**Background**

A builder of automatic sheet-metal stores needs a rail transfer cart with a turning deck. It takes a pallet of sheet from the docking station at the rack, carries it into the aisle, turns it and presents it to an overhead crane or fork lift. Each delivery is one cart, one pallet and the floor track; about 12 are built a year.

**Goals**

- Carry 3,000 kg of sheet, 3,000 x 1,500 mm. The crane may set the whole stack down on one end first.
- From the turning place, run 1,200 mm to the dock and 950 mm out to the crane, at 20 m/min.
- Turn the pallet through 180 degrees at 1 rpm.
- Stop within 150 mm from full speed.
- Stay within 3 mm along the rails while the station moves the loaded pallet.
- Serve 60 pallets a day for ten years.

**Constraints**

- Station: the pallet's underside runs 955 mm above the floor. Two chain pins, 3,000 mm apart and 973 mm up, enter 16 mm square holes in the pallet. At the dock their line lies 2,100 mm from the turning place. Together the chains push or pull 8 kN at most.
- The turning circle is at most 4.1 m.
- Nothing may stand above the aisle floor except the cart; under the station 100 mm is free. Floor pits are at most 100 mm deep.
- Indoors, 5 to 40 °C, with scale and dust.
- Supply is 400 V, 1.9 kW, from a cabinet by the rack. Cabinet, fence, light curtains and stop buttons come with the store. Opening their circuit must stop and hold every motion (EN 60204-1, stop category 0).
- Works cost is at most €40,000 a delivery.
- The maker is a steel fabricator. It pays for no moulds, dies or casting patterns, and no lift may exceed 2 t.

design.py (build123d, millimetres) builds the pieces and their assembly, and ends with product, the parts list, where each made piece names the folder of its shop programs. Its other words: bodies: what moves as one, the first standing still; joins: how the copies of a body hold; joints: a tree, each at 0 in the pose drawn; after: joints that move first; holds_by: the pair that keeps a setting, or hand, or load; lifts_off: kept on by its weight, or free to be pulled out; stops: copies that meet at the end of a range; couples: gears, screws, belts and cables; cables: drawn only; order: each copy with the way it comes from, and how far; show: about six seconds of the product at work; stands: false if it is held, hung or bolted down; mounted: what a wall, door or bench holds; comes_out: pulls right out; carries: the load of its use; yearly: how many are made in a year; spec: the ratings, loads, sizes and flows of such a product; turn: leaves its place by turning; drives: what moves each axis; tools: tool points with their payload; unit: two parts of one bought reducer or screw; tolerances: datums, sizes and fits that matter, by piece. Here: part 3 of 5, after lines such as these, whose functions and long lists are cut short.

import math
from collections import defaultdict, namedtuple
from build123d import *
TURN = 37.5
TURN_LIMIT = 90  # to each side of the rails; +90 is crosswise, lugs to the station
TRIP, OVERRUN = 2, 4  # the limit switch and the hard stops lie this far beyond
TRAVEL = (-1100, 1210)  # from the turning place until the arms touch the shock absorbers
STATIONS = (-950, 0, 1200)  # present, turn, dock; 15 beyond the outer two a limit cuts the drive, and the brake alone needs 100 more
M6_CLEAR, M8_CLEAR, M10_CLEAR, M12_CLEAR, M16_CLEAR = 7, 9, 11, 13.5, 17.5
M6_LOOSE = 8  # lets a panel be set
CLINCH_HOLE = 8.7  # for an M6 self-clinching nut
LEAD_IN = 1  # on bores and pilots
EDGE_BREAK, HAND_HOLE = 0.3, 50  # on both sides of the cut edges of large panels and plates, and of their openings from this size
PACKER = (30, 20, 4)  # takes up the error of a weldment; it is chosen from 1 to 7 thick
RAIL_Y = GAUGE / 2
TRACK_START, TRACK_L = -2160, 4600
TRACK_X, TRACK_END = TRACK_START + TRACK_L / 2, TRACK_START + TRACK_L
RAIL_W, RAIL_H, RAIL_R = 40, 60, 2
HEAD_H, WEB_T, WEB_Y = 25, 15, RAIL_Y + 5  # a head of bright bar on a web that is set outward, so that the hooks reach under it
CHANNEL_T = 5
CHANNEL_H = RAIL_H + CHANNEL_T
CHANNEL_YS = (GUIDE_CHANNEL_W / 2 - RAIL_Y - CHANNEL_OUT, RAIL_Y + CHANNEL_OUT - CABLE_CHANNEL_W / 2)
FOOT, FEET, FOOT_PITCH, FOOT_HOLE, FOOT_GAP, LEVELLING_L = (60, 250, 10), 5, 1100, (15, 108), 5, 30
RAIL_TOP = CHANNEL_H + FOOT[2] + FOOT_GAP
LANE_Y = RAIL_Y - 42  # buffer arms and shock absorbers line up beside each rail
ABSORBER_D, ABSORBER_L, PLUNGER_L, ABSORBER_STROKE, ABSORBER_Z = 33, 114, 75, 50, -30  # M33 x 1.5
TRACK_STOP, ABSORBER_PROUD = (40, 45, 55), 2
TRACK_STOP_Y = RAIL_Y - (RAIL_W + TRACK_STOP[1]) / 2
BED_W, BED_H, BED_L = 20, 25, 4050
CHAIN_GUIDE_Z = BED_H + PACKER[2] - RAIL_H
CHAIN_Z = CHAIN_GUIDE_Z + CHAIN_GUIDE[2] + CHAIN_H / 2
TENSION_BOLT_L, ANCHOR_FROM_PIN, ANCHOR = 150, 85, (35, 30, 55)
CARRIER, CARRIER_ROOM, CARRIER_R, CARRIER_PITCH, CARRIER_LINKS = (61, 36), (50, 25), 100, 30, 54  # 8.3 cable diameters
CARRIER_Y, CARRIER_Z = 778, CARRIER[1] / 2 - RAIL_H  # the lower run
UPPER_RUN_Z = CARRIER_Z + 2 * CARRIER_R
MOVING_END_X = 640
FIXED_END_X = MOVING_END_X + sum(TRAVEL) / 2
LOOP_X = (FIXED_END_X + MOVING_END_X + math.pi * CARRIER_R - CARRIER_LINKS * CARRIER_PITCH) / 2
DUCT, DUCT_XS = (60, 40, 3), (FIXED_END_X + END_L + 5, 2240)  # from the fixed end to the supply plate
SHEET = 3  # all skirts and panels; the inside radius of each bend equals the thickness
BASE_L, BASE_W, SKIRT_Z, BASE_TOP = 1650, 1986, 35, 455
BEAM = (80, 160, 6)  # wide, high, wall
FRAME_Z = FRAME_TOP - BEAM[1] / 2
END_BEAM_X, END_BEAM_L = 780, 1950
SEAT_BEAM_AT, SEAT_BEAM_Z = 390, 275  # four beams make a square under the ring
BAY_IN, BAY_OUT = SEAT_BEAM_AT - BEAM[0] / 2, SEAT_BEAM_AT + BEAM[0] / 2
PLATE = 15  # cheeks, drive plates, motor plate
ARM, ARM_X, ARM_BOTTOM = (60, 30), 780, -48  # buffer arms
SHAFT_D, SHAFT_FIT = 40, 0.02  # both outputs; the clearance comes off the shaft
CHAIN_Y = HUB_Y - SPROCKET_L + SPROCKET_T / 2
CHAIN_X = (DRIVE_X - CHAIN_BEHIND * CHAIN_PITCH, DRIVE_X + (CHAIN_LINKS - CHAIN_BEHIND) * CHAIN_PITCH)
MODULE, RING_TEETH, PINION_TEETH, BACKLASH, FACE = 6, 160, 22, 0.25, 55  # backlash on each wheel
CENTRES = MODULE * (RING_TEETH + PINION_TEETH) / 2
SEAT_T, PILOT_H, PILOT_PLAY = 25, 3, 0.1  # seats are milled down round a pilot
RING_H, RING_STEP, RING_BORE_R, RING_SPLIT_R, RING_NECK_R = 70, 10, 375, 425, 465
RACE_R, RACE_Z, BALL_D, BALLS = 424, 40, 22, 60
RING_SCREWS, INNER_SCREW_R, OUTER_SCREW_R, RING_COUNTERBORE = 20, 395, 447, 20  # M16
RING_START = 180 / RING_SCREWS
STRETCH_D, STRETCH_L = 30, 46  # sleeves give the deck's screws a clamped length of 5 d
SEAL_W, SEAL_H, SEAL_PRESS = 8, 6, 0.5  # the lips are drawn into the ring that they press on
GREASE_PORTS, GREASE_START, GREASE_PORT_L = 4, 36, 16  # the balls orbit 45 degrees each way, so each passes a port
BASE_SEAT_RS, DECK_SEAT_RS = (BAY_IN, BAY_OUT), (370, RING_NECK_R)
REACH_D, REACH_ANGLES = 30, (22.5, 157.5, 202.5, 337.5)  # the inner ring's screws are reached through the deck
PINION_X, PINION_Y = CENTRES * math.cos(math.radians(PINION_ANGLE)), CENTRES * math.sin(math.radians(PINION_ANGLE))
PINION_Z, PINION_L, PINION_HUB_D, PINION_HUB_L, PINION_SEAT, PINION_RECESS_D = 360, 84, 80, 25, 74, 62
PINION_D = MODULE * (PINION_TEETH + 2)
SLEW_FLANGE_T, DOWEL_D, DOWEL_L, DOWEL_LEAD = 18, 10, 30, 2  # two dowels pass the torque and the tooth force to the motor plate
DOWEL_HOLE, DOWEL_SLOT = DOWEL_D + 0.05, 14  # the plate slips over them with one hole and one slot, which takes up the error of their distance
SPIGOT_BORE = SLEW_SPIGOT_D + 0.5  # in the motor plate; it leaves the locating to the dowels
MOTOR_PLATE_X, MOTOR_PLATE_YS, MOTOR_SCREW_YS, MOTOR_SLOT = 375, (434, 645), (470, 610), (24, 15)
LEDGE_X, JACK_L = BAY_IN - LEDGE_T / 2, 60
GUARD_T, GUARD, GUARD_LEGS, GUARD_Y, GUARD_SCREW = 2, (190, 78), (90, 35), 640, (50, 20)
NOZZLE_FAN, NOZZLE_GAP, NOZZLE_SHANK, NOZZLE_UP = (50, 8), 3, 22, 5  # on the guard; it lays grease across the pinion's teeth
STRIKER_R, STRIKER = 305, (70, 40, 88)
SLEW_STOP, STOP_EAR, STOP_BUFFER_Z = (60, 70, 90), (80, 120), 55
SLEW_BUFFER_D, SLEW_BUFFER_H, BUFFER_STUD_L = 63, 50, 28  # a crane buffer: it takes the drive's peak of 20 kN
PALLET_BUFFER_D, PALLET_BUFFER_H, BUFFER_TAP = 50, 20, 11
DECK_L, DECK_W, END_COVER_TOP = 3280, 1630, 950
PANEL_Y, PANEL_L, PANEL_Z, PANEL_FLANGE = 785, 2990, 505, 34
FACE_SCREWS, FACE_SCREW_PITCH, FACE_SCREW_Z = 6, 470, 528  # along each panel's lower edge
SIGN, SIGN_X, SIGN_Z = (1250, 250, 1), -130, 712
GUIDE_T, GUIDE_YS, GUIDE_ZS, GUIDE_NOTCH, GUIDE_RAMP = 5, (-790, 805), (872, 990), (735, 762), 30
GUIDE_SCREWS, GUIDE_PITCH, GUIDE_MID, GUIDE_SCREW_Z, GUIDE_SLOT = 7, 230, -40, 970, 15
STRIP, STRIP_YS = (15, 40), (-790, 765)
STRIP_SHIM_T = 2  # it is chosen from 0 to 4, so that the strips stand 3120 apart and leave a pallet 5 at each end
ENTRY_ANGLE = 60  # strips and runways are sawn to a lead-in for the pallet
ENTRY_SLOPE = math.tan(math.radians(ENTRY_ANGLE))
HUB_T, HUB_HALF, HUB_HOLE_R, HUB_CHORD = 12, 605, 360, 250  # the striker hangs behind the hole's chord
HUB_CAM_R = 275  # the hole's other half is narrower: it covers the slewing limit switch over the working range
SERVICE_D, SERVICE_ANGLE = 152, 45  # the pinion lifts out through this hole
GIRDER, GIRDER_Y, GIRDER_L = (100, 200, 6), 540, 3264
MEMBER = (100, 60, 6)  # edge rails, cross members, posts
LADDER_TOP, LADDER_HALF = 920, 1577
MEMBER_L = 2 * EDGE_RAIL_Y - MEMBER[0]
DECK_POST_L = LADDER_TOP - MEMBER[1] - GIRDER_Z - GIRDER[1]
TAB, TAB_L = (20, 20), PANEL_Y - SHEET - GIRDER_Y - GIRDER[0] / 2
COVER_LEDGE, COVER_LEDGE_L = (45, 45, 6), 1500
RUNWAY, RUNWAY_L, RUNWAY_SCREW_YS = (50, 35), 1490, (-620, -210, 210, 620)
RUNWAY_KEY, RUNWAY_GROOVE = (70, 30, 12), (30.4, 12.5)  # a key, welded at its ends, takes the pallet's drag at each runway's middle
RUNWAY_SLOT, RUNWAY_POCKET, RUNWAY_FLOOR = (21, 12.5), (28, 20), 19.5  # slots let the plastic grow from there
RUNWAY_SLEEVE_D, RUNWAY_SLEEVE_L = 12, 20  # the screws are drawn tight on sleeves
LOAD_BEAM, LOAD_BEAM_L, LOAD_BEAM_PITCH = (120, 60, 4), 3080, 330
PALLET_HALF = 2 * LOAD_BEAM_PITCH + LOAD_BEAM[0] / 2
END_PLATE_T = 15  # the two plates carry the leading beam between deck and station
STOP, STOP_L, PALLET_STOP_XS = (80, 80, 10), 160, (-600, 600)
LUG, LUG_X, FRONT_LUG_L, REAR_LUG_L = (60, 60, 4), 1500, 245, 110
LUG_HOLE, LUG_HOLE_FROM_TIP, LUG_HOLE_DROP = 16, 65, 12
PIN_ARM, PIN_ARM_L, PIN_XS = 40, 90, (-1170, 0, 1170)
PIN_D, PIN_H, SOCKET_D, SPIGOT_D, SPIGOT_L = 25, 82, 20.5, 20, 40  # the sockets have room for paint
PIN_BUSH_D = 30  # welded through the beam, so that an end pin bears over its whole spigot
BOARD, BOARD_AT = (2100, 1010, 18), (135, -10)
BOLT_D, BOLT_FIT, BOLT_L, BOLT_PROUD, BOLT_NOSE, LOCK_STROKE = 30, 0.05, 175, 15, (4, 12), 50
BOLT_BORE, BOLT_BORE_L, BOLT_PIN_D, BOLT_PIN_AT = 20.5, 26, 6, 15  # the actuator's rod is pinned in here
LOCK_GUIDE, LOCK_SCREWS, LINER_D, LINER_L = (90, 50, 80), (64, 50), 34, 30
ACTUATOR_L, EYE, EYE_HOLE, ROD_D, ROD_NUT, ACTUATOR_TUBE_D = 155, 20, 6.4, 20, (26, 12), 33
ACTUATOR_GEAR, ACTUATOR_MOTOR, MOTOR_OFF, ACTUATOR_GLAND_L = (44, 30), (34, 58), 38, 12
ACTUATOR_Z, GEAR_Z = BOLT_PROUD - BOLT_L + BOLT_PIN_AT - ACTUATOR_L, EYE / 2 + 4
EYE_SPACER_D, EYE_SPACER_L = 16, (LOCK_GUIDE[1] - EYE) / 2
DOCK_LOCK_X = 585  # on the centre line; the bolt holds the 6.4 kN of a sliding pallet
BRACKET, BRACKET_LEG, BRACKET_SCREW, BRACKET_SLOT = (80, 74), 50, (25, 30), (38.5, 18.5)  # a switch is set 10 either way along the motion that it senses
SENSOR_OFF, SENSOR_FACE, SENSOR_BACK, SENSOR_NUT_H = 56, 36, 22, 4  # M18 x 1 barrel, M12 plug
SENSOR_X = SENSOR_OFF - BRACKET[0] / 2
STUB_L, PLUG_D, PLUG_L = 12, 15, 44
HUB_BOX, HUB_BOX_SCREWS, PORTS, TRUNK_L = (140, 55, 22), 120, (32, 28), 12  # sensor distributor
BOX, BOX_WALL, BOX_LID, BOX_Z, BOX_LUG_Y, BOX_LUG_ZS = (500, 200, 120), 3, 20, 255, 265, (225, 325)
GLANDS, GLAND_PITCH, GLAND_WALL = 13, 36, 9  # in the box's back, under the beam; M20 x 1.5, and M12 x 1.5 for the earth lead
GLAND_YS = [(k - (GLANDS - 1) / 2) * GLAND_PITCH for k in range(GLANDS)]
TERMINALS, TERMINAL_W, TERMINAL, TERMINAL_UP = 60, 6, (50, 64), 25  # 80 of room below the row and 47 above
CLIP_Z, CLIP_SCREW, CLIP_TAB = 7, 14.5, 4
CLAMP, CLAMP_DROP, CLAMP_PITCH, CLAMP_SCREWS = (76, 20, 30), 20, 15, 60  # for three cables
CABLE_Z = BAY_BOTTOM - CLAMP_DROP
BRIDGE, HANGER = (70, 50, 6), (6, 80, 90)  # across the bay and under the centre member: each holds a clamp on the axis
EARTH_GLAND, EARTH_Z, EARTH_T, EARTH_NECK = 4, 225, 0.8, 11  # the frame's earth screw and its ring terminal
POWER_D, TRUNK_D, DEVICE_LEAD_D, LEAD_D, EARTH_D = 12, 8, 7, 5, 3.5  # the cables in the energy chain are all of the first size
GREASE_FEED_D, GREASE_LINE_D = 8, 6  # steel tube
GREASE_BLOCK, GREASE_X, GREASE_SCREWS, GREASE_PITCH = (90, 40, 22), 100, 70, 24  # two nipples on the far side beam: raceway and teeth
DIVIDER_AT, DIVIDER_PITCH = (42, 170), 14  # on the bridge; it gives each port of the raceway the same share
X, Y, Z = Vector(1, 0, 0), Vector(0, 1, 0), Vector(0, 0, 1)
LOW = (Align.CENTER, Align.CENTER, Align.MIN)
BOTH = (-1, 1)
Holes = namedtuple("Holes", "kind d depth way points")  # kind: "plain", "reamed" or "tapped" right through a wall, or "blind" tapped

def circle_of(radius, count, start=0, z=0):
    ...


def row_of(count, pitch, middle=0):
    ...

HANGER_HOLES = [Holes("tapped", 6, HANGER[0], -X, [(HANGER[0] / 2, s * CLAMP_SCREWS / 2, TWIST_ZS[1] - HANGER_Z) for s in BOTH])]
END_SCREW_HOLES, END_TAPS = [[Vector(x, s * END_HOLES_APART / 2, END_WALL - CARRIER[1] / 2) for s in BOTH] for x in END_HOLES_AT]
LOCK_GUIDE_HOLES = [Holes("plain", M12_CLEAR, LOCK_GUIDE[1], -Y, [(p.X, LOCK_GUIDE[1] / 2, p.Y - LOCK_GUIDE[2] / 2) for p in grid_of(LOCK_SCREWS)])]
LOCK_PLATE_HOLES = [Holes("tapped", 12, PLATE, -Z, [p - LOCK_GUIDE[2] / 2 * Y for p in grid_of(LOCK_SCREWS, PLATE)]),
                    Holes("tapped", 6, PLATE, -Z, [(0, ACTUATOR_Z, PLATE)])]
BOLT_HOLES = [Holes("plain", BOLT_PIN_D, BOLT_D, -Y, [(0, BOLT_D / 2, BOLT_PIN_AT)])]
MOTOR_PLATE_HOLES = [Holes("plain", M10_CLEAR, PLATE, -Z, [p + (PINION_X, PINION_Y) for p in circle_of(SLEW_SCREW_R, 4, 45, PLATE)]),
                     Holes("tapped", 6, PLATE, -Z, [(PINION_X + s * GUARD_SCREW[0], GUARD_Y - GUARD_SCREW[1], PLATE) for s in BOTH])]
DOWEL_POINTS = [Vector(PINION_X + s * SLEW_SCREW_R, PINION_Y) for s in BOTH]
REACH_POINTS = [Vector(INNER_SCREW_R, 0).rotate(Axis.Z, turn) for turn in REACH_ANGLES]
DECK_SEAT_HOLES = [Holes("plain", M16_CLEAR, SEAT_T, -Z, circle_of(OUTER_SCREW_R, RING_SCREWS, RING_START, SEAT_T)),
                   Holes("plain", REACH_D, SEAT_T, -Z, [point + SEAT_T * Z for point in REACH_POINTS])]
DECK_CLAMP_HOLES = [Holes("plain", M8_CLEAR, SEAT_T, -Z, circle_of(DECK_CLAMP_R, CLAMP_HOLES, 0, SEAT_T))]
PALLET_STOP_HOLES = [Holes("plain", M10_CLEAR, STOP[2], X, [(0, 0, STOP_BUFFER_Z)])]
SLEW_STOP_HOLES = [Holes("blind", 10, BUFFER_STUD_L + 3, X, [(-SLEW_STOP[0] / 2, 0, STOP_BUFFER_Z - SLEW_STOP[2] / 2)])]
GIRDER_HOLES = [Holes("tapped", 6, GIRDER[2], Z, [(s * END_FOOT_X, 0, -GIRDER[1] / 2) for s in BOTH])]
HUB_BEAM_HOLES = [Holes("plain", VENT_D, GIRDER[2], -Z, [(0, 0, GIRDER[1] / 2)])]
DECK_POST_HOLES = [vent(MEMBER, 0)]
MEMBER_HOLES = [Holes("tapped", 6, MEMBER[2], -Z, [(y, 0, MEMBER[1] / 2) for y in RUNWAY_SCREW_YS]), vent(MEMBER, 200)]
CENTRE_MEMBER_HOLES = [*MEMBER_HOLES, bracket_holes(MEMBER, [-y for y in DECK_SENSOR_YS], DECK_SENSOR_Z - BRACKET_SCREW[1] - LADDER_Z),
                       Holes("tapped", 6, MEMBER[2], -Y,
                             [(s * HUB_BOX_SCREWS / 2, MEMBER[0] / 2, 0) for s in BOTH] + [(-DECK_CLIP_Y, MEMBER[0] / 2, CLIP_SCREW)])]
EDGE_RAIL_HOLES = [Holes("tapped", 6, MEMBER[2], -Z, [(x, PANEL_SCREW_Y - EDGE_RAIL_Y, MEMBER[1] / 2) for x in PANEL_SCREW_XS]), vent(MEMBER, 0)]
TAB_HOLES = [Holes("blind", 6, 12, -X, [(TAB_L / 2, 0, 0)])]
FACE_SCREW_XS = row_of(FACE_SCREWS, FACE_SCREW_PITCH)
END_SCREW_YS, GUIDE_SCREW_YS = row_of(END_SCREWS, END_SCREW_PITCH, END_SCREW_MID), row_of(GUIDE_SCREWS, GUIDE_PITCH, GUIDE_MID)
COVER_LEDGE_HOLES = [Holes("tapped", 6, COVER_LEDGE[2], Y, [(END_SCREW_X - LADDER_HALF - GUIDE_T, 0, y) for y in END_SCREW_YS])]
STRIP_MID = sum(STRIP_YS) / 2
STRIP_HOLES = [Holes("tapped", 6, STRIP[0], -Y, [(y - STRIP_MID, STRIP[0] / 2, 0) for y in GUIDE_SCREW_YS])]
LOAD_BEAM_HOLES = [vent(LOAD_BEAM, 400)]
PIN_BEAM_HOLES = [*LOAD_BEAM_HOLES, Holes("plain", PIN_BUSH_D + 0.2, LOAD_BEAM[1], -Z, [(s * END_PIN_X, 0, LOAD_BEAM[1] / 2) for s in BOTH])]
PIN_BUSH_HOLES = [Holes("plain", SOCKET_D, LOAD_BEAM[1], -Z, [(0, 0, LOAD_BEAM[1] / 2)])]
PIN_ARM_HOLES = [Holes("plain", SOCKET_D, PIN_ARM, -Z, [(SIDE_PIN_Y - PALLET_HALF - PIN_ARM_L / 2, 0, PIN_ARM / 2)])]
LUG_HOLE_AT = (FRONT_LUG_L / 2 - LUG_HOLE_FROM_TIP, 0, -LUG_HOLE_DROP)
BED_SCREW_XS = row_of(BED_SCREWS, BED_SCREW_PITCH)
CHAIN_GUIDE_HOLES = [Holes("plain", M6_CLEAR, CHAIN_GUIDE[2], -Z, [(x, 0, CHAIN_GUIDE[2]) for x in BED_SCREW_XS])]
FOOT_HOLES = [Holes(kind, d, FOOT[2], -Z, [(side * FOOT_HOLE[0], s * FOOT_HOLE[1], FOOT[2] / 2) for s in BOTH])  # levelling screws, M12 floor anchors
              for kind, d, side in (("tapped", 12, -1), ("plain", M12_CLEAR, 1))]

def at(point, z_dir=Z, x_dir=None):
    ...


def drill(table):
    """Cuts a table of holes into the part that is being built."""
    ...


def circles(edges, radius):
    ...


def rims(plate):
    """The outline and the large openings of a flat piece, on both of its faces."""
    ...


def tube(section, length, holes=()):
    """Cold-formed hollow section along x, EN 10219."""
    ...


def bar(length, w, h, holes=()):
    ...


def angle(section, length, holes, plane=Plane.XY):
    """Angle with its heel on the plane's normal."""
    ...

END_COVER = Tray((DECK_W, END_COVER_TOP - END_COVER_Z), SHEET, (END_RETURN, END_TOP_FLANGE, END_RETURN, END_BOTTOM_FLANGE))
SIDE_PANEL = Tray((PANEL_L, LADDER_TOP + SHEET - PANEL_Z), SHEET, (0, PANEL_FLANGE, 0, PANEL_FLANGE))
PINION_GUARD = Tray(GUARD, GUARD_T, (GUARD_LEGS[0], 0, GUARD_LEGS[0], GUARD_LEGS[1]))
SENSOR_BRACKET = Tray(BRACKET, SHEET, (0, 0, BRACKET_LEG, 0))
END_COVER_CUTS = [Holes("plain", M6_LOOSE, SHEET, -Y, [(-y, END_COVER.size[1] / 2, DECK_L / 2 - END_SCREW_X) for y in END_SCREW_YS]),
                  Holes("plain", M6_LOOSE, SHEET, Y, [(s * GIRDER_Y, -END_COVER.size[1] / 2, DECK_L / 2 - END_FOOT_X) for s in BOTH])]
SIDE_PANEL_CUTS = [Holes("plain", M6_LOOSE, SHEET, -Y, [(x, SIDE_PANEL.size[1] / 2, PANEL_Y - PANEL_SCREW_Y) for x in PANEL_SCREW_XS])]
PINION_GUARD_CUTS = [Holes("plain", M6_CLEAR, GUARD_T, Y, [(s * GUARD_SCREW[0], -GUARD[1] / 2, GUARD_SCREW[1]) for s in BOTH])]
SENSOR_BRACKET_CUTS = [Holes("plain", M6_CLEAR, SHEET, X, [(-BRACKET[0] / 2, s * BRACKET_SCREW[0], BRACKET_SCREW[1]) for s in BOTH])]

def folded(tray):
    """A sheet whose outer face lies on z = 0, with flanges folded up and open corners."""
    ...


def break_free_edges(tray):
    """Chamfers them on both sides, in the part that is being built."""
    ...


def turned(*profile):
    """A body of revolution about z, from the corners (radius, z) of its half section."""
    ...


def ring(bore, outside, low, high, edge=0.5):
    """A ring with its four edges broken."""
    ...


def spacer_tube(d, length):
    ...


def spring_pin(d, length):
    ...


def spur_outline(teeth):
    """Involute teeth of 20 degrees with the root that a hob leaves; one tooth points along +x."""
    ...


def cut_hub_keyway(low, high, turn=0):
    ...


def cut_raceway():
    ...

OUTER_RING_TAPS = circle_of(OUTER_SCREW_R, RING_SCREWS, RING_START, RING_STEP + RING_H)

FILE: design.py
def make_slewing_ring_gear():
    teeth = spur_outline(RING_TEETH)
    with BuildPart() as outer:
        extrude(teeth.moved(Pos(0, 0, RING_STEP)), amount=FACE, dir=Z)
        with Locations((0, 0, RING_STEP)):
            Cylinder(RING_NECK_R, RING_H, align=LOW)
        Hole(RING_SPLIT_R)
        chamfer(outer.faces().sort_by(Axis.Z)[-1].edges(), 1)
        cut_raceway()
        drill([Holes("plain", 16, 32, -Z, OUTER_RING_TAPS)])
    return outer.part


def make_slewing_ring_balls():
    ball = Sphere(BALL_D / 2).solid()
    return Part(Compound([ball.moved(Pos(p)) for p in circle_of(RACE_R, BALLS, 0, RACE_Z)]).wrapped)


def make_slewing_ring_lower_seal():
    r, z = RING_SPLIT_R - 2, RING_STEP + SEAL_PRESS
    return turned((r, z - SEAL_H), (r + SEAL_W / 2, z - SEAL_H), (r + SEAL_W, z - 1), (r + SEAL_W, z), (r + SEAL_W - 2, z), (r + 2, z - 2), (r, z - 2))


def make_slewing_ring_upper_seal():
    r, z = RING_SPLIT_R, RING_H - SEAL_PRESS
    return turned((r, z + SEAL_H), (r - SEAL_W / 2, z + SEAL_H), (r - SEAL_W, z + 1), (r - SEAL_W, z), (r - SEAL_W + 2, z), (r - 2, z + 2), (r, z + 2))


def make_pinion():
    teeth = spur_outline(PINION_TEETH)
    with BuildPart() as pinion:
        extrude(teeth.moved(Pos(0, 0, PINION_HUB_L)), amount=PINION_L - PINION_HUB_L, dir=Z)
        Cylinder(PINION_HUB_D / 2, PINION_HUB_L, align=LOW)
        fillet(circles(pinion.edges(), PINION_HUB_D / 2).sort_by(Axis.Z)[-1], 0.8)
        with Locations((0, 0, PINION_L)):
            CounterBoreHole(SHAFT_D / 2, PINION_RECESS_D / 2, PINION_L - PINION_SEAT)
        fillet(circles(pinion.edges(), PINION_RECESS_D / 2).sort_by(Axis.Z)[0], 0.8)
        chamfer(pinion.faces().sort_by(Axis.Z)[0].edges(), 1)
        cut_hub_keyway(0, PINION_SEAT)
    return pinion.part


def make_motor_plate():
    hole, slot = DOWEL_POINTS
    with BuildPart() as plate:
        with BuildSketch():
            with Locations((0, sum(MOTOR_PLATE_YS) / 2)):
                RectangleRounded(2 * MOTOR_PLATE_X, MOTOR_PLATE_YS[1] - MOTOR_PLATE_YS[0], 8)
            with Locations((PINION_X, PINION_Y)):
                Circle(SPIGOT_BORE / 2, mode=Mode.SUBTRACT)
            with Locations(hole):
                Circle(DOWEL_HOLE / 2, mode=Mode.SUBTRACT)
            with Locations(slot):
                SlotOverall(DOWEL_SLOT, DOWEL_HOLE, mode=Mode.SUBTRACT)
        extrude(amount=PLATE)
        chamfer(plate.faces().sort_by(Axis.Z)[0].inner_wires().edges(), LEAD_IN)  # the gearbox comes from below
        with BuildSketch():
            with Locations(*[(s * LEDGE_X, y) for s in BOTH for y in MOTOR_SCREW_YS]):  # slots, to set the backlash
                SlotOverall(*MOTOR_SLOT, rotation=90)
        extrude(amount=PLATE, mode=Mode.SUBTRACT)
        drill(MOTOR_PLATE_HOLES)
    return plate.part


def make_pinion_guard():
    with BuildPart() as guard:
        add(folded(PINION_GUARD))
        drill(PINION_GUARD_CUTS)
        with Locations((0, NOZZLE_UP)):
            Hole(M10_CLEAR / 2, 2 * GUARD_T)
    return guard.part


def make_dowel_pin():
    with BuildPart() as pin:  # ISO 8734; the end that goes in first lies on z = 0
        with Locations((0, 0, DOWEL_LEAD)):
            Cylinder(DOWEL_D / 2, DOWEL_L - DOWEL_LEAD, align=LOW)
        fillet(pin.edges().sort_by(Axis.Z)[-1], 0.08 * DOWEL_D)
        Cone(DOWEL_D / 2 - DOWEL_LEAD * math.tan(math.radians(15)), DOWEL_D / 2, DOWEL_LEAD, align=LOW)
    return pin.part


def make_slew_stop():
    return bar(*SLEW_STOP, SLEW_STOP_HOLES)


def make_striker():
    return bar(*STRIKER)


def buffer_rubber(d, high, *foot):
    """Rubber that is bonded to a steel plate 2 thick."""
    return turned((d / 2, 2), (d / 2, high - 3), (d / 2 - 3, high), (0, high), *foot[::-1])


def make_slew_buffer():
    return buffer_rubber(SLEW_BUFFER_D, SLEW_BUFFER_H, (0, 2))


def make_slew_buffer_stud():
    return turned((0, -BUFFER_STUD_L), (4, -BUFFER_STUD_L), (5, 1 - BUFFER_STUD_L), (5, 0), (SLEW_BUFFER_D / 2, 0), (SLEW_BUFFER_D / 2, 2), (0, 2))


def make_stretch_sleeve():
    return ring(M16_CLEAR, STRETCH_D, 0, STRETCH_L)


# ================================================================ locks
def lock_plate(*corners):
    """x and y are the lock's x and z; the guide lies against z = 0."""
    with BuildPart() as plate:
        with BuildSketch() as outline:
            Polygon(*corners, align=None)
            fillet(outline.vertices(), 3)
        extrude(amount=PLATE)
        chamfer(rims(plate), EDGE_BREAK)
        drill(LOCK_PLATE_HOLES)
    return plate.part


def make_dock_lock_plate():
    """Bridges from the cross beam to the end beam, and is welded over the flat of each."""
    flat, end, foot = BEAM[1] / 2 - 2 * BEAM[2], END_BEAM_X - BEAM[0] / 2, LOCK_GUIDE[0] / 2 + 10
    corners = ((BAY_OUT, SEAT_BEAM_Z - flat), (BAY_OUT, SEAT_BEAM_Z + flat), (DOCK_LOCK_X - foot, SEAT_BEAM_Z + flat), (end - BEAM[0], FRAME_Z + flat),
               (end, FRAME_Z + flat), (end, FRAME_Z - flat), (DOCK_LOCK_X + foot, SKIRT_Z), (DOCK_LOCK_X - foot, SKIRT_Z))
    return lock_plate(*[(x - DOCK_LOCK_X, SKIRT_Z - z) for x, z in corners])


def make_pallet_lock_plate():
    side, knee, foot = LOCK_GUIDE[0] / 2 + 20, -LOCK_GUIDE[2] - 10, ACTUATOR_Z - EYE
    return lock_plate((side, 0), (-side, 0), (-side, knee), (-EYE, foot), (EYE, foot), (side, knee))

def make_lock_guide():
    with BuildPart() as guide:
        Box(*LOCK_GUIDE, align=(Align.CENTER, Align.CENTER, Align.MAX))
        Hole(LINER_D / 2)
        chamfer(circles(guide.edges(), LINER_D / 2), LEAD_IN)
        drill(LOCK_GUIDE_HOLES)
    return guide.part


def make_lock_liner():
    return ring(BOLT_D, LINER_D, 0, LINER_L, 0.4)


BOLT_R, DRILL_POINT = (BOLT_D - BOLT_FIT) / 2, BOLT_BORE / 2 * math.tan(math.radians(20))


def make_lock_bolt():
    with BuildPart() as bolt:
        add(turned((0, BOLT_BORE_L + DRILL_POINT), (BOLT_BORE / 2, BOLT_BORE_L), (BOLT_BORE / 2, 0.5), (BOLT_BORE / 2 + 0.5, 0), (BOLT_R - 1, 0), (BOLT_R, 1),
                   (BOLT_R, BOLT_L - BOLT_NOSE[1]), (BOLT_R - BOLT_NOSE[0], BOLT_L), (0, BOLT_L)))
        drill(BOLT_HOLES)
    return bolt.part


def make_spring_pin():
    return spring_pin(BOLT_PIN_D, BOLT_D)


def make_eye_spacer():
    return spacer_tube(EYE_SPACER_D, EYE_SPACER_L)


ACTUATOR_ENTRY = Vector(-MOTOR_OFF - ACTUATOR_GEAR[0] / 2 - ACTUATOR_GLAND_L, 0, GEAR_Z + ACTUATOR_GEAR[1] / 2)


def make_lock_actuator():
    """The rear eye is the origin, with its hole along y; the motor lies at -x."""
    floor, top = GEAR_Z + ACTUATOR_GEAR[1], ACTUATOR_L - BOLT_PIN_AT - 2
    with BuildPart() as housing:
        with BuildSketch(Plane.XY.offset(GEAR_Z)):
            with Locations((-MOTOR_OFF / 2, 0)):
                SlotCenterToCenter(MOTOR_OFF, ACTUATOR_GEAR[0])
        extrude(amount=ACTUATOR_GEAR[1])
        fillet(housing.faces().filter_by(Axis.Z).edges(), 2.5)
        Box(EYE, EYE, GEAR_Z, align=LOW)
        Cylinder(EYE / 2, EYE, rotation=(90, 0, 0))
        Cylinder(EYE_HOLE / 2, EYE, rotation=(90, 0, 0), mode=Mode.SUBTRACT)
        with Locations((-MOTOR_OFF, 0, floor)):
            Cylinder(ACTUATOR_MOTOR[0] / 2, ACTUATOR_MOTOR[1], align=LOW)
        with Locations(at(ACTUATOR_ENTRY, X)):  # gland
            Cylinder(7, ACTUATOR_GLAND_L + 2, align=LOW)
            Cylinder(DEVICE_LEAD_D / 2 + 0.2, ACTUATOR_GLAND_L, align=LOW, mode=Mode.SUBTRACT)
        with Locations((0, 0, floor)):
            Cylinder(ACTUATOR_TUBE_D / 2, top - floor, align=LOW)
            Cylinder(ROD_D / 2 + 0.05, top - floor, align=LOW, mode=Mode.SUBTRACT)
            Cylinder(ROD_NUT[0] / 2 + 0.05, ROD_NUT[1] + LOCK_STROKE, align=LOW, mode=Mode.SUBTRACT)
    return housing.part


def make_lock_actuator_rod():
    floor, tip = GEAR_Z + ACTUATOR_GEAR[1], ACTUATOR_L + ROD_D / 2
    with BuildPart() as rod:
        add(turned((0, floor), (ROD_NUT[0] / 2, floor), (ROD_NUT[0] / 2, floor + ROD_NUT[1]), (ROD_D / 2, floor + ROD_NUT[1]), (ROD_D / 2, tip - 2),
                   (ROD_D / 2 - 2, tip), (0, tip)))
        drill([Holes("plain", EYE_HOLE, ROD_D, Y, [(0, -ROD_D / 2, ACTUATOR_L)])])
    return rod.part


# ================================================================ deck
def make_deck_seat():
    """Drawn with its milled face upward."""
    with BuildPart() as seat:
        with BuildSketch():
            Circle(DECK_SEAT_RS[1])
            Circle(DECK_SEAT_RS[0], mode=Mode.SUBTRACT)
        extrude(amount=SEAT_T)
        with BuildSketch(Plane.XY.offset(SEAT_T)):
            Circle(DECK_SEAT_RS[1] + 1)
            Circle(RING_SPLIT_R - PILOT_PLAY, mode=Mode.SUBTRACT)
        extrude(amount=-PILOT_H, mode=Mode.SUBTRACT)
        chamfer(circles(seat.edges(), RING_SPLIT_R - PILOT_PLAY).group_by(Axis.Z)[-1], LEAD_IN / 2)
        drill(DECK_SEAT_HOLES + DECK_CLAMP_HOLES)
    return seat.part


def make_hub_plate():
    edge = Vector(HUB_HALF, 0).rotate(Axis.Z, TURN_LIMIT - TRIP)  # this edge uncovers the limit switch
    with BuildSketch() as opening:
        Circle(HUB_HOLE_R)
        Polygon((0, 0), edge, (-HUB_HALF, edge.Y), (-HUB_HALF, -edge.Y), (edge.X, -edge.Y), align=None, mode=Mode.SUBTRACT)
        Circle(HUB_CAM_R)
        with Locations((HUB_CHORD, 0)):
            Rectangle(HUB_HOLE_R, 2 * HUB_HOLE_R, align=(Align.MIN, Align.CENTER), mode=Mode.SUBTRACT)
        fillet(opening.vertices(), 8)
    with BuildPart() as plate:
        with BuildSketch():
            RectangleRounded(2 * HUB_HALF, 2 * HUB_HALF, 20)
            add(opening.sketch, mode=Mode.SUBTRACT)
            with PolarLocations(OUTER_SCREW_R, RING_SCREWS, RING_START):
                Circle(M16_CLEAR / 2, mode=Mode.SUBTRACT)
            with Locations(*REACH_POINTS):
                Circle(REACH_D / 2, mode=Mode.SUBTRACT)
            with PolarLocations(CENTRES, 1, SERVICE_ANGLE):
                Circle(SERVICE_D / 2, mode=Mode.SUBTRACT)
        extrude(amount=HUB_T)
        chamfer(rims(plate), EDGE_BREAK)
    return plate.part


def make_girder():
    return tube(GIRDER, GIRDER_L, GIRDER_HOLES)


def make_hub_beam():
    return tube(GIRDER, 2 * GIRDER_Y - GIRDER[0], HUB_BEAM_HOLES)


def make_deck_post():
    return tube(MEMBER, DECK_POST_L, DECK_POST_HOLES)


def make_cross_member():
    return tube(MEMBER, MEMBER_L, MEMBER_HOLES)


def make_centre_member():
    return tube(MEMBER, MEMBER_L, CENTRE_MEMBER_HOLES)


def make_edge_rail():
    return tube(MEMBER, 2 * LADDER_HALF, EDGE_RAIL_HOLES)


def make_pallet_stop():
    return angle(STOP, STOP_L, PALLET_STOP_HOLES, Plane.XZ)


def make_pallet_buffer():
    return buffer_rubber(PALLET_BUFFER_D, PALLET_BUFFER_H, (8, 2), (8, BUFFER_TAP + 1), (0, BUFFER_TAP + 1))


def make_pallet_buffer_nut():
    return turned((5, 0), (PALLET_BUFFER_D / 2, 0), (PALLET_BUFFER_D / 2, 2), (8, 2), (8, BUFFER_TAP + 1), (0, BUFFER_TAP + 1), (0, BUFFER_TAP), (5, BUFFER_TAP))


def make_panel_tab():
    return bar(TAB_L, *TAB, TAB_HOLES)


def strip_screw_holes():
    """The middle hole holds the plastic strip, which grows along the slots."""
    with BuildSketch(mode=Mode.PRIVATE) as holes:
        with Locations(*[(y, 0) for y in GUIDE_SCREW_YS if y != GUIDE_MID]):
            SlotOverall(GUIDE_SLOT, M6_CLEAR)
        with Locations((GUIDE_MID, 0)):
            Circle(M6_CLEAR / 2)
    return holes.sketch


def make_guide_plate():
    (front, back), (low, high), sill = GUIDE_YS, GUIDE_ZS, END_COVER_TOP - 2
    with BuildPart() as plate:
        with BuildSketch() as outline:
            Polygon((front, low), (back, low), (back, sill), (back - GUIDE_RAMP, high), (GUIDE_NOTCH[1], high), (GUIDE_NOTCH[1], sill),
                    (GUIDE_NOTCH[0], sill), (GUIDE_NOTCH[0], high), (front, high), align=None)
            fillet(outline.vertices(), 2.5)
            add(strip_screw_holes().moved(Pos(0, GUIDE_SCREW_Z)), mode=Mode.SUBTRACT)
        extrude(amount=GUIDE_T / 2, both=True)
        chamfer(rims(plate), EDGE_BREAK)
    return plate.part


def make_strip_shim():
    with BuildPart() as shim:
        with BuildSketch():
            with Locations((STRIP_MID, 0)):
                RectangleRounded(STRIP_YS[1] - STRIP_YS[0], STRIP[1], 2)
            add(strip_screw_holes(), mode=Mode.SUBTRACT)
        extrude(amount=STRIP_SHIM_T / 2, both=True)
    return shim.part


def make_guide_strip():
    end, side = (STRIP_YS[1] - STRIP_YS[0]) / 2, STRIP[0] / 2
    with BuildPart() as strip:
        with BuildSketch():
            Polygon((-end, side), (STRIP[0] * ENTRY_SLOPE - end, -side), (end, -side), (end, side), align=None)
        extrude(amount=STRIP[1] / 2, both=True)
        drill(STRIP_HOLES)
    return strip.part


def make_cover_ledge():
    return angle(COVER_LEDGE, COVER_LEDGE_L, COVER_LEDGE_HOLES)


def make_runway():
    with BuildPart() as runway:
        with BuildSketch(Plane.XZ):
            Trapezoid(RUNWAY_L, RUNWAY[1], 90 - ENTRY_ANGLE, align=(Align.CENTER, Align.MIN))
        extrude(amount=RUNWAY[0] / 2, both=True)
        for slot, floor in ((RUNWAY_SLOT, 0), (RUNWAY_POCKET, RUNWAY_FLOOR)):
            with BuildSketch(Plane.XY.offset(floor)):
                with Locations(*[(y, 0) for y in RUNWAY_SCREW_YS]):
                    SlotOverall(*slot)
            extrude(amount=RUNWAY[1], mode=Mode.SUBTRACT)
        Box(RUNWAY_GROOVE[0], RUNWAY[0], RUNWAY_GROOVE[1], align=LOW, mode=Mode.SUBTRACT)
    return runway.part


def make_runway_key():
    return bar(*RUNWAY_KEY)


def make_runway_sleeve():
    return spacer_tube(RUNWAY_SLEEVE_D, RUNWAY_SLEEVE_L)


def make_cable_hanger():
    return bar(*HANGER, HANGER_HOLES)


def make_end_cover():
    with BuildPart() as cover:
        add(folded(END_COVER))
        break_free_edges(END_COVER)
        drill(END_COVER_CUTS)
    return cover.part


def make_side_panel():
    with BuildPart() as panel:
        add(folded(SIDE_PANEL))
        break_free_edges(SIDE_PANEL)
        drill(SIDE_PANEL_CUTS)
        with Locations(*[(x, FACE_SCREW_Z - PANEL_Z - SIDE_PANEL.size[1] / 2) for x in FACE_SCREW_XS]):
            Hole(M6_LOOSE / 2, 2 * SHEET)
    return panel.part


def make_sign_plate():
    with BuildPart() as sign:
        with BuildSketch():
            RectangleRounded(SIGN[0], SIGN[1], 3)
        extrude(amount=SIGN[2])
        chamfer(rims(sign), EDGE_BREAK)
    return sign.part


# ================================================================ pallet
def make_load_beam():
    return tube(LOAD_BEAM, LOAD_BEAM_L, LOAD_BEAM_HOLES)


def make_pin_beam():
    return tube(LOAD_BEAM, LOAD_BEAM_L, PIN_BEAM_HOLES)


def make_pallet_end_plate():
    return bar(2 * PALLET_HALF, END_PLATE_T, LOAD_BEAM[1])


def make_front_lug():
    with BuildPart() as lug:
        add(tube(LUG, FRONT_LUG_L))
        with Locations(LUG_HOLE_AT):  # the station's chain pin pulls here
            Box(LUG_HOLE, 2 * LUG[0], LUG_HOLE, mode=Mode.SUBTRACT)
    return lug.part


def make_rear_lug():
    return tube(LUG, REAR_LUG_L)


def make_pin_arm():
    return bar(PIN_ARM_L, PIN_ARM, PIN_ARM, PIN_ARM_HOLES)


def make_pin_bush():
    with BuildPart() as bush:
        Cylinder(PIN_BUSH_D / 2, LOAD_BEAM[1])
        drill(PIN_BUSH_HOLES)
    return bush.part


PIN_PROFILE = [(SPIGOT_D / 2 - 1, -SPIGOT_L), (SPIGOT_D / 2, 1 - SPIGOT_L), (SPIGOT_D / 2, 0), (PIN_D / 2, 0), (PIN_D / 2, PIN_H - 1), (PIN_D / 2 - 1, PIN_H)]


def make_stop_pin():
    return turned((0, -SPIGOT_L), *PIN_PROFILE, (0, PIN_H))


def make_board():
    return bar(*BOARD)


# ================================================================ sensors, wiring, lubrication
def make_sensor_bracket():
    with BuildPart() as bracket:
        add(folded(SENSOR_BRACKET))
        with BuildSketch():
            with Locations((SENSOR_X, 0)):
                SlotOverall(*BRACKET_SLOT, rotation=90)
        extrude(amount=SHEET, mode=Mode.SUBTRACT)
        drill(SENSOR_BRACKET_CUTS)
    return bracket.part


def make_proximity_switch():
    """Looks toward -z."""
    return turned((0, -SENSOR_FACE), (8, -SENSOR_FACE), (9, 1 - SENSOR_FACE), (9, SENSOR_BACK), (6, SENSOR_BACK), (6, SENSOR_BACK + STUB_L),
                  (0, SENSOR_BACK + STUB_L))


def make_switch_nut():
    return nut(18, 24, SENSOR_NUT_H)


def plug_outline():
    return (PLUG_D / 2, 0), (PLUG_D / 2, 14), (6.5, 14), (6.5, 32), (4.5, PLUG_L), (0, PLUG_L)


def make_cable_socket():
    return turned((0, STUB_L + 0.5), (6, STUB_L + 0.5), (6, 0), *plug_outline())


def make_cable_plug():
    return turned((0, 3 - STUB_L), (6, 3 - STUB_L), (6, 0), *plug_outline())


PORT_POINTS = [(x, y, HUB_BOX[2]) for y in row_of(2, PORTS[1]) for x in row_of(3, PORTS[0])]


def make_sensor_distributor():
    with BuildPart() as box:
        with BuildSketch():
            RectangleRounded(HUB_BOX[0], HUB_BOX[1], 6)
            with GridLocations(HUB_BOX_SCREWS, 1, 2, 1):
                Circle(3.3, mode=Mode.SUBTRACT)
        extrude(amount=HUB_BOX[2])
        with Locations(at((HUB_BOX[0] / 2, 0, CLIP_Z), X)):  # the trunk cable leaves here
            Cylinder(CLIP_Z - 0.5, TRUNK_L, align=LOW)
        drill([Holes("plain", 12, STUB_L - 2, -Z, PORT_POINTS)])
    return box.part


GLAND_HOLES = [Holes("tapped", 12 if k == EARTH_GLAND else 20, GLAND_WALL, Z, [(-y, CABLE_Z - BOX_Z, 0)]) for k, y in enumerate(GLAND_YS)]


def make_junction_box():
    """Its back lies on z = 0; y points up."""
    with BuildPart() as box:
        with BuildSketch():
            RectangleRounded(BOX[0], BOX[1], 8)
        extrude(amount=BOX[2] - BOX_LID)
        with BuildSketch(Plane.XY.offset(BOX_WALL)):
            RectangleRounded(BOX[0] - 2 * BOX_WALL, BOX[1] - 2 * BOX_WALL, 5)
        extrude(amount=BOX[2], mode=Mode.SUBTRACT)
        with BuildSketch():  # wall lugs
            with Locations(*[(s * (BOX_LUG_Y - 3), z - BOX_Z) for s in BOTH for z in BOX_LUG_ZS]):
                Rectangle(28, 22)
            with Locations(*[(s * BOX_LUG_Y, z - BOX_Z) for s in BOTH for z in BOX_LUG_ZS]):
                Circle(M6_CLEAR / 2, mode=Mode.SUBTRACT)
        extrude(amount=BOX_WALL)
        with Locations((0, CABLE_Z - BOX_Z)):  # a thick gland plate
            Box(BOX[0] - 20, 36, GLAND_WALL, align=LOW)
        drill(GLAND_HOLES)
    return box.part


def make_junction_box_lid():
    with BuildPart() as lid:
        with BuildSketch(Plane.XY.offset(BOX[2] - BOX_LID)):
            RectangleRounded(BOX[0], BOX[1], 8)
        extrude(amount=BOX_LID)
        with BuildSketch(Plane.XY.offset(BOX[2] - BOX_LID)):
            RectangleRounded(BOX[0] - 2 * BOX_WALL, BOX[1] - 2 * BOX_WALL, 5)
        extrude(amount=BOX_LID - BOX_WALL, mode=Mode.SUBTRACT)
        with Locations((0, 0, BOX[2])):
            with GridLocations(BOX[0] - 24, BOX[1] - 24, 2, 2):
                Cylinder(4.5, 2.5, align=LOW)  # captive screws
    return lid.part


def make_terminal_row():
    with BuildPart() as row:
        with Locations((0, TERMINAL_UP, BOX_WALL)):
            Box(TERMINALS * TERMINAL_W + 20, 35, 7.5, align=LOW)  # top-hat rail
        with Locations((0, TERMINAL_UP, BOX_WALL + 7.5)):
            with GridLocations(3 * TERMINAL_W, 1, TERMINALS // 3, 1):
                Box(3 * TERMINAL_W - 0.6, TERMINAL[0], TERMINAL[1] - 7.5, align=LOW)
    return row.part


def gland_of(d, across, high, cable_d):
    bore, cap = cable_d / 2 + 0.2, across / 2 - 0.5
    with BuildPart() as gland:
        add(turned((bore, -GLAND_WALL), (d / 2, -GLAND_WALL), (d / 2, 6), (cap, 6), (cap, 0.8 * high), (0.7 * cap, high), (bore, high)))
        with BuildSketch():
            RegularPolygon(across / 2, 6, major_radius=False)
            Circle(bore + 1, mode=Mode.SUBTRACT)
        extrude(amount=5)
    return gland.part


def make_cable_gland():
    return gland_of(20, 24, 28, POWER_D)


def make_earth_gland():
    return gland_of(12, 15, 22, EARTH_D)


def make_cable_clip():
    """The cable runs along y."""
    with BuildPart() as clip:
        with BuildSketch(Plane.XZ):
            with Locations((0, CLIP_Z)):
                Circle(CLIP_Z)
            Rectangle(CLIP_SCREW + 7, CLIP_TAB, align=Align.MIN)
            with Locations((0, CLIP_Z)):
                Circle(TRUNK_D / 2, mode=Mode.SUBTRACT)
        extrude(amount=7, both=True)
        with Locations((CLIP_SCREW, 0)):
            Hole(3.2)
    return clip.part


def clamp_of(*ways):
    """Its two halves close on three cables that run along y."""
    with BuildPart() as clamp:
        Box(*CLAMP, align=LOW)
        drill([Holes("plain", d, CLAMP[1], Y, [(x, -CLAMP[1] / 2, CLAMP_DROP)]) for d, x in zip(ways, row_of(3, CLAMP_PITCH))])
        with GridLocations(CLAMP_SCREWS, 1, 2, 1):
            Hole(3.2)
    return clamp.part


def make_cable_clamp():
    return clamp_of(POWER_D, POWER_D, POWER_D)


def make_lead_clamp():
    return clamp_of(DEVICE_LEAD_D, TRUNK_D, POWER_D)


def make_earth_terminal():
    """The wire leaves along +x."""
    with BuildPart() as terminal:
        with BuildSketch():
            Circle(6)
            Rectangle(EARTH_NECK, 3.4, align=(Align.MIN, Align.CENTER))
            Circle(3.2, mode=Mode.SUBTRACT)
        extrude(amount=EARTH_T)
        with Locations(at((EARTH_NECK - 0.8, 0, 2), X)):  # crimp barrel
            Cylinder(2, 4.8, align=LOW)
            Cylinder(2 - EARTH_T, 4.8, align=LOW, mode=Mode.SUBTRACT)
    return terminal.part


def make_earth_terminal_sleeve():
    with BuildPart() as sleeve:
        with Locations(at((EARTH_NECK, 0, 2), X)):
            Cylinder(2.45, 10.5, align=LOW)
            Cylinder(2.03, 10.5, align=LOW, mode=Mode.SUBTRACT)
    return sleeve.part


BLOCK_OUTLETS = [at((s * GREASE_PITCH / 2, -GREASE_BLOCK[1] / 2, GREASE_BLOCK[2] / 2), -Y) for s in BOTH]
DIVIDER_INLET = at((0, -GREASE_BLOCK[1] / 2, GREASE_BLOCK[2] / 2), -Y)
DIVIDER_OUTLETS = [Pos(x, 0, GREASE_BLOCK[2]) for x in row_of(GREASE_PORTS, DIVIDER_PITCH)]


def grease_body(*fittings):
    """A block with a tube fitting at each place, for a line of that diameter."""
    with BuildPart() as block:
        Box(*GREASE_BLOCK, align=LOW)
        with GridLocations(GREASE_SCREWS, 1, 2, 1):
            Hole(3.3)
        for place, d in fittings:
            with Locations(place):
                Cylinder(d / 2 + 3, GREASE_PORT_L, align=LOW)
                Cylinder(d / 2 + 0.1, GREASE_PORT_L, align=LOW, mode=Mode.SUBTRACT)
    return block.part


def make_grease_block():
    with BuildPart() as block:
        add(grease_body(*zip(BLOCK_OUTLETS, (GREASE_FEED_D, GREASE_LINE_D))))
        with Locations(*[(s * GREASE_PITCH / 2, 0, GREASE_BLOCK[2]) for s in BOTH]):  # nipples, DIN 71412 A
            add(turned((0, 0), (5, 0), (5, 4), (2.5, 6), (2.5, 8), (3.25, 10), (2, 13), (0, 13)))
    return block.part


def make_grease_divider():
    return grease_body((DIVIDER_INLET, GREASE_FEED_D), *[(place, GREASE_LINE_D) for place in DIVIDER_OUTLETS])


def make_grease_nozzle():
    """Its collar lies on z = 0, inside the guard; the line enters its shank from +z."""
    reach, (mouth, thick) = round(GUARD_Y - GUARD_T - PINION_Y - PINION_D / 2 - NOZZLE_GAP), NOZZLE_FAN
    with BuildPart() as nozzle:
        add(turned((0, -6), (9, -6), (9, 0), (5, 0), (5, NOZZLE_SHANK), (0, NOZZLE_SHANK)))
        with BuildSketch(Plane.XZ):
            Polygon((8, -6), (-8, -6), (-mouth / 2, -reach), (mouth / 2, -reach), align=None)
        extrude(amount=thick / 2, both=True)
        with BuildSketch(Plane.XZ):
            Polygon((2, -6), (-2, -6), (3 - mouth / 2, -reach), (mouth / 2 - 3, -reach), align=None)
        extrude(amount=0.75, both=True, mode=Mode.SUBTRACT)
        drill([Holes("plain", GREASE_LINE_D + 0.2, NOZZLE_SHANK + 6, -Z, [(0, 0, NOZZLE_SHANK)])])
    return nozzle.part


# ================================================================ standard screws and nuts
def shank(d, length):
    return (0, -length), (d / 2 - 0.6, -length), (d / 2, 0.6 - length)


def cut_socket(across, top, depth):
    with BuildSketch(Plane.XY.offset(top), mode=Mode.PRIVATE) as hexagon:
        RegularPolygon(across / 2, 6, major_radius=False)
    extrude(hexagon.sketch, amount=-depth, mode=Mode.SUBTRACT)


def make_button_screw(length):
    with BuildPart() as screw:  # ISO 7380 M6
        add(turned(*shank(6, length), (3, 0), (5.25, 0), (5.25, 0.5), (4.75, 1.3), (3.7, 2.5), (2.4, 3.3), (0, 3.3)))
        cut_socket(4, 3.3, 2)
    return screw.part


def make_cap_screw(d, length):
    head, key = {6: (10, 5), 10: (16, 8), 12: (18, 10), 16: (24, 14)}[d]  # ISO 4762
    with BuildPart() as screw:
        add(turned(*shank(d, length), (d / 2, 0), (head / 2, 0), (head / 2, 0.9 * d), (head / 2 - 0.1 * d, d), (0, d)))
        cut_socket(key, d, 0.55 * d)
    return screw.part


def make_countersunk_screw(d, length):
    with BuildPart() as screw:  # ISO 10642
        add(turned(*shank(d, length), (d / 2, -0.62 * d), (1.12 * d, 0), (0, 0)))
        cut_socket({6: 4, 8: 5, 12: 8}[d], 0, 0.35 * d)
    return screw.part


def make_set_screw(d, length):
    with BuildPart() as screw:  # ISO 4026
        add(turned(*shank(d, length), (d / 2, 0), (0, 0)))
        cut_socket(d / 2, 0, 0.39 * length)
    return screw.part


def make_hexagon_bolt(d, length, flange=0):
    across, high = (16, 11.5) if flange else {10: (16, 6.4), 12: (18, 7.5), 16: (24, 10)}[d]  # DIN 6921 M12, or ISO 4017
    with BuildPart() as bolt:
        add(turned(*shank(d, length), (d / 2, 0), *([(flange / 2, 0), (flange / 2, 1.8), (across / 2 - 0.5, 4)] if flange else []), (0, 4)))
        with BuildSketch():
            RegularPolygon(across / 2, 6, major_radius=False)
        extrude(amount=high)
    return bolt.part


def nut(d, across, high):
    with BuildPart() as part:
        with BuildSketch():
            RegularPolygon(across / 2, 6, major_radius=False)
            Circle(d / 2, mode=Mode.SUBTRACT)
        extrude(amount=high)
    return part.part


NUT_H, WASHER_T = 8.4, {6: 1.6, 10: 2.5, 12: 2.5}


def make_nut():
    return nut(10, 16, NUT_H)  # ISO 4032 M10


def make_lock_nut():
    with BuildPart() as part:  # ISO 7040 M16
        add(nut(16, 24, 14.8))
        add(turned((8, 14.8), (11.3, 14.8), (9.6, 19.6), (8, 19.6)))
    return part.part


def make_clinch_nut():
    return turned((3, -0.9), (CLINCH_HOLE / 2, -0.9), (CLINCH_HOLE / 2, 0), (5.5, 0), (5.5, 4), (3, 4))  # M6


def make_washer(d):
    return ring({6: 6.4, 12: 13}[d], 2 * d, 0, WASHER_T[d], 0.1)  # ISO 7089


def make_large_washer(d):
    return ring({6: 6.4, 10: 10.5}[d], 3 * d, 0, WASHER_T[d], 0.1)  # ISO 7093


# ================================================================ where the copies sit
FLOOR = Pos(0, 0, RAIL_TOP)
DECK = FLOOR * Rot(0, 0, TURN)
UPRIGHT = Rot(90, 0, 0)  # a plate drawn in x and y stands up, with its thickness toward -y
CORNERS = [(sx, sy) for sy in BOTH for sx in BOTH]  # the near side first
PLACES, BODIES = {}, defaultdict(list)
SHORT_SCREW, PANEL_SCREW = "Button screw M6x10, thread lock", "Button screw M6x12, thread lock"
KEEPER_BOLT, FLANGE_BOLT = "Hexagon bolt M10x20, thread lock", "Flange bolt M12x30, thread lock"
LONG_SCREW, END_SCREW = "Cap screw M6x30, thread lock", "Countersunk screw M12x30, thread lock"


def frame_of(body):
    return DECK if body in ("deck", "pallet", "pallet lock") else FLOOR


def copies_of(piece):
    return [name for name in PLACES if name.rpartition("-")[0] == piece]


def fit(body, piece, *places):
    """Adds copies of a piece to a body and returns their names."""
    names = [f"{piece}-{len(copies_of(piece)) + k + 1}" for k in range(len(places))]
    PLACES.update({name: frame_of(body) * place for name, place in zip(names, places)})
    BODIES[body] += names
    return names


def fit_gearmotor(axis, place, body, turn=0):
    fixed = [fit("base", f"{axis} {part}", place)[0] for part in ("gearbox case", "motor stator", "brake", "fan cowl", "encoder")]
    return fixed + fit(body, f"{axis} gearbox output", place * Rot(0, 0, turn)) + fit(f"{axis.lower()} rotor", f"{axis} motor rotor", place)


def fit_units(body, piece, part, *places):
    """Bought units of two parts."""
    return list(zip(fit(body, piece, *places), fit(body, f"{piece} {part}", *places)))


Sensors = namedtuple("Sensors", "brackets screws switches back_nuts front_nuts sockets lead_ends")


def fit_sensors(body, *walls):
    """A wall's x points away from it and its z against the switch's view."""
    brackets = [wall * Pos(BRACKET[0] / 2, 0) for wall in walls]
    switches = [wall * Pos(SENSOR_OFF, 0) for wall in walls]
    return Sensors(fit(body, "Sensor bracket", *brackets),
                   fit(body, SHORT_SCREW, *[wall * at((SHEET, s * BRACKET_SCREW[0], BRACKET_SCREW[1]), X) for wall in walls for s in BOTH]),
                   fit(body, "Proximity switch", *switches),
                   fit(body, "Switch nut", *[place * Pos(0, 0, SHEET) for place in switches]),
                   fit(body, "Switch nut", *[place * Rot(180, 0, 0) for place in switches]),
                   fit(body, "Cable socket", *[place * Pos(0, 0, SENSOR_BACK) for place in switches]),
                   [(place * Pos(0, 0, SENSOR_BACK + PLUG_L)).position for place in switches])


Distributor = namedtuple("Distributor", "box screws plugs lead_ends trunk_end")


def fit_distributor(body, place, ports):
    return Distributor(fit(body, "Sensor distributor", place),
                       fit(body, LONG_SCREW, *[place * Pos(s * HUB_BOX_SCREWS / 2, 0, HUB_BOX[2]) for s in BOTH]),
                       fit(body, "Cable plug", *[place * Pos(port) for port in ports]),
                       [(place * Pos(port) * Pos(0, 0, PLUG_L)).position for port in ports],
                       (place * Pos(HUB_BOX[0] / 2 + TRUNK_L, 0, CLIP_Z)).position)


Clamps = namedtuple("Clamps", "clamps screws")


def fit_clamps(body, piece, *places):
    return Clamps(fit(body, piece, *places),
                  fit(body, "Cap screw M6x40, thread lock", *[place * Pos(s * CLAMP_SCREWS / 2, 0, CLAMP[2]) for place in places for s in BOTH]))


Earth = namedtuple("Earth", "washer terminal screw lead_end")


def fit_earth(body, place):
    """A ring terminal under a screw of its own, on a spot that is left bare."""
    terminal = place * Pos(0, 0, WASHER_T[6])
    return Earth(fit(body, "Washer M6", place), fit_units(body, "Earth terminal", "sleeve", terminal), fit(body, SHORT_SCREW, terminal * Pos(0, 0, EARTH_T)),
                 (terminal * Pos(EARTH_NECK, 0, 2)).position)


Lock = namedtuple("Lock", "plate guide liners washers screws actuator spacer eye_screw bolt pin lead_end")


def fit_lock(body, name, place, out):
    """The bolt stands out by so much; it is a body of its own, with the lock's name."""
    wall, drive = place * Pos(0, -LOCK_GUIDE[1] / 2), place * Pos(0, 0, ACTUATOR_Z)
    bolt, seats = place * Pos(0, 0, out + BOLT_PROUD - BOLT_L), [place * at(point, Y) for point in LOCK_GUIDE_HOLES[0].points]
    return Lock(fit(body, f"{name.capitalize()} plate", wall * UPRIGHT), fit(body, "Lock guide", place),
                fit(body, "Lock liner", place * Rot(180, 0, 0) * Pos(0, 0, LEAD_IN), place * Pos(0, 0, LEAD_IN - LOCK_GUIDE[2])),
                fit(body, "Washer M12", *seats), fit(body, "Cap screw M12x65, thread lock", *[seat * Pos(0, 0, WASHER_T[12]) for seat in seats]),
                fit(body, "Lock actuator", drive) + fit(name, "Lock actuator rod", drive * Pos(0, 0, out)),
                fit(body, "Eye spacer", wall * at((0, 0, ACTUATOR_Z), Y)), fit(body, "Cap screw M6x50, thread lock", drive * at((0, EYE / 2, 0), Y)),
                fit(name, "Lock bolt", bolt), fit(name, "Spring pin", bolt * at((0, 0, BOLT_PIN_AT), Y, X)), drive * at(ACTUATOR_ENTRY, -X))


# ---------------------------------------------------------------- track
DOCK_SOCKET_X = STATIONS[2] + DOCK_LOCK_X

FOOT_PLACES = [Pos(x, y, -CHANNEL_H - FOOT[2] / 2) for x, y in [*[(x, y) for y in CHANNEL_YS for x in row_of(FEET, FOOT_PITCH, TRACK_X)], (DOCK_SOCKET_X, 0)]]
feet = fit("track", "Track foot", *FOOT_PLACES)
levelling_screws = fit("track", "Hexagon bolt M12x30",  # they stand on the pit's bed, and the grout locks them
                       *[foot * Pos(point) * Pos(0, 0, LEVELLING_L - FOOT[2] - FOOT_GAP) for foot in FOOT_PLACES for point in FOOT_HOLES[0].points])
channels = [fit("track", piece, Pos(TRACK_X, y, -CHANNEL_H))[0] for piece, y in zip(("Guide channel", "Cable channel"), CHANNEL_YS)]
CHANNEL_ENDS = [[Pos(TRACK_X + s * (TRACK_L + CHANNEL_T) / 2, y, -CHANNEL_H / 2) * Rot(0, 0, 90) for s in BOTH] for y in CHANNEL_YS]
SUPPLY = at((TRACK_END, 0, 0), X, Y)
channel_ends = (fit("track", "Guide channel end", *CHANNEL_ENDS[0]) + fit("track", "Cable channel end", CHANNEL_ENDS[1][0])
                + fit("track", "Supply plate", SUPPLY))
rails = fit("track", "Rail", *[Pos(TRACK_X, s * RAIL_Y, -HEAD_H / 2) for s in BOTH])
rail_webs = fit("track", "Rail web", *[Pos(TRACK_X, s * WEB_Y, -(RAIL_H + HEAD_H) / 2) for s in BOTH])
chain_bed = fit("track", "Chain bed", Pos(sum(CHAIN_X) / 2, CHAIN_Y, BED_H / 2 - RAIL_H))
CHAIN_GUIDE_AT = Pos(sum(CHAIN_X) / 2, CHAIN_Y, CHAIN_GUIDE_Z)
chain_guide = fit("track", "Chain guide", CHAIN_GUIDE_AT)
guide_packers = fit("track", "Packer", *[CHAIN_GUIDE_AT * Pos(x, 0, -PACKER[2]) for x in BED_SCREW_XS])
guide_screws = fit("track", "Countersunk screw M6x20, thread lock", *[CHAIN_GUIDE_AT * Pos(point) for point in CHAIN_GUIDE_HOLES[0].points])
cable_duct = fit("track", "Cable duct", Pos(sum(DUCT_XS) / 2, CARRIER_Y, DUCT[1] / 2 - RAIL_H))
duct_bushes = fit("track", "Duct bush", *[at((x, CARRIER_Y, DUCT[1] / 2 - RAIL_H), s * X, Y) for s, x in zip(BOTH, DUCT_XS)])
dock_socket = fit("track", "Dock socket", Pos(DOCK_SOCKET_X, 0, -CHANNEL_H / 2))
ABSORBER_XS = {sx: TRAVEL[sx > 0] + sx * (ARM_X + ARM[0] / 2 + PLUNGER_L) for sx in BOTH}
track_stops = fit("track", "Track stop",
                  *[at((ABSORBER_XS[sx] + sx * (ABSORBER_PROUD + TRACK_STOP[0] / 2), sy * TRACK_STOP_Y, TRACK_STOP[2] / 2 - RAIL_H), Z, sy * X)
                    for sx, sy in CORNERS])
absorbers = fit_units("track", "Shock absorber", "plunger", *[at((ABSORBER_XS[sx], sy * LANE_Y, ABSORBER_Z), -sx * X, Y) for sx, sy in CORNERS])
CHAIN_ENDS = [Pos(x, CHAIN_Y, CHAIN_Z) * Rot(0, 0, turn) for x, turn in zip(CHAIN_X, (180, 0))]
anchors = fit("track", "Chain anchor", *[end * Pos(ANCHOR_FROM_PIN, 0, ANCHOR[2] / 2 - RAIL_H - CHAIN_Z) for end in CHAIN_ENDS])
chain = (fit("track", "Chain inner links", Pos(CHAIN_X[0], CHAIN_Y, CHAIN_Z)) + fit("track", "Chain outer links", Pos(CHAIN_X[0], CHAIN_Y, CHAIN_Z))
         + fit("track", "Tension bolt", *CHAIN_ENDS))
chain_nuts, chain_lock_nuts = [fit("track", "Nut M10", *[end * at((ANCHOR_FROM_PIN + ANCHOR[0] / 2 + k * NUT_H, 0, 0), X, Y) for end in CHAIN_ENDS])
                               for k in range(2)]
FIXED_END, MOVING_END = Pos(FIXED_END_X, CARRIER_Y, CARRIER_Z), Pos(MOVING_END_X, CARRIER_Y, UPPER_RUN_Z) * Rot(180, 0, 0)
LOOP = Pos(LOOP_X, CARRIER_Y, CARRIER_Z + CARRIER_R)
energy_chain = fit("track", "Energy chain lower run", LOOP * UPRIGHT) + fit("base", "Energy chain upper run", LOOP * Rot(-90, 0, 0))
fixed_end = fit("track", "Energy chain end", FIXED_END)
fixed_end_screws = fit("track", "Countersunk screw M6x10, thread lock", *[FIXED_END * Pos(point) for point in END_SCREW_HOLES])
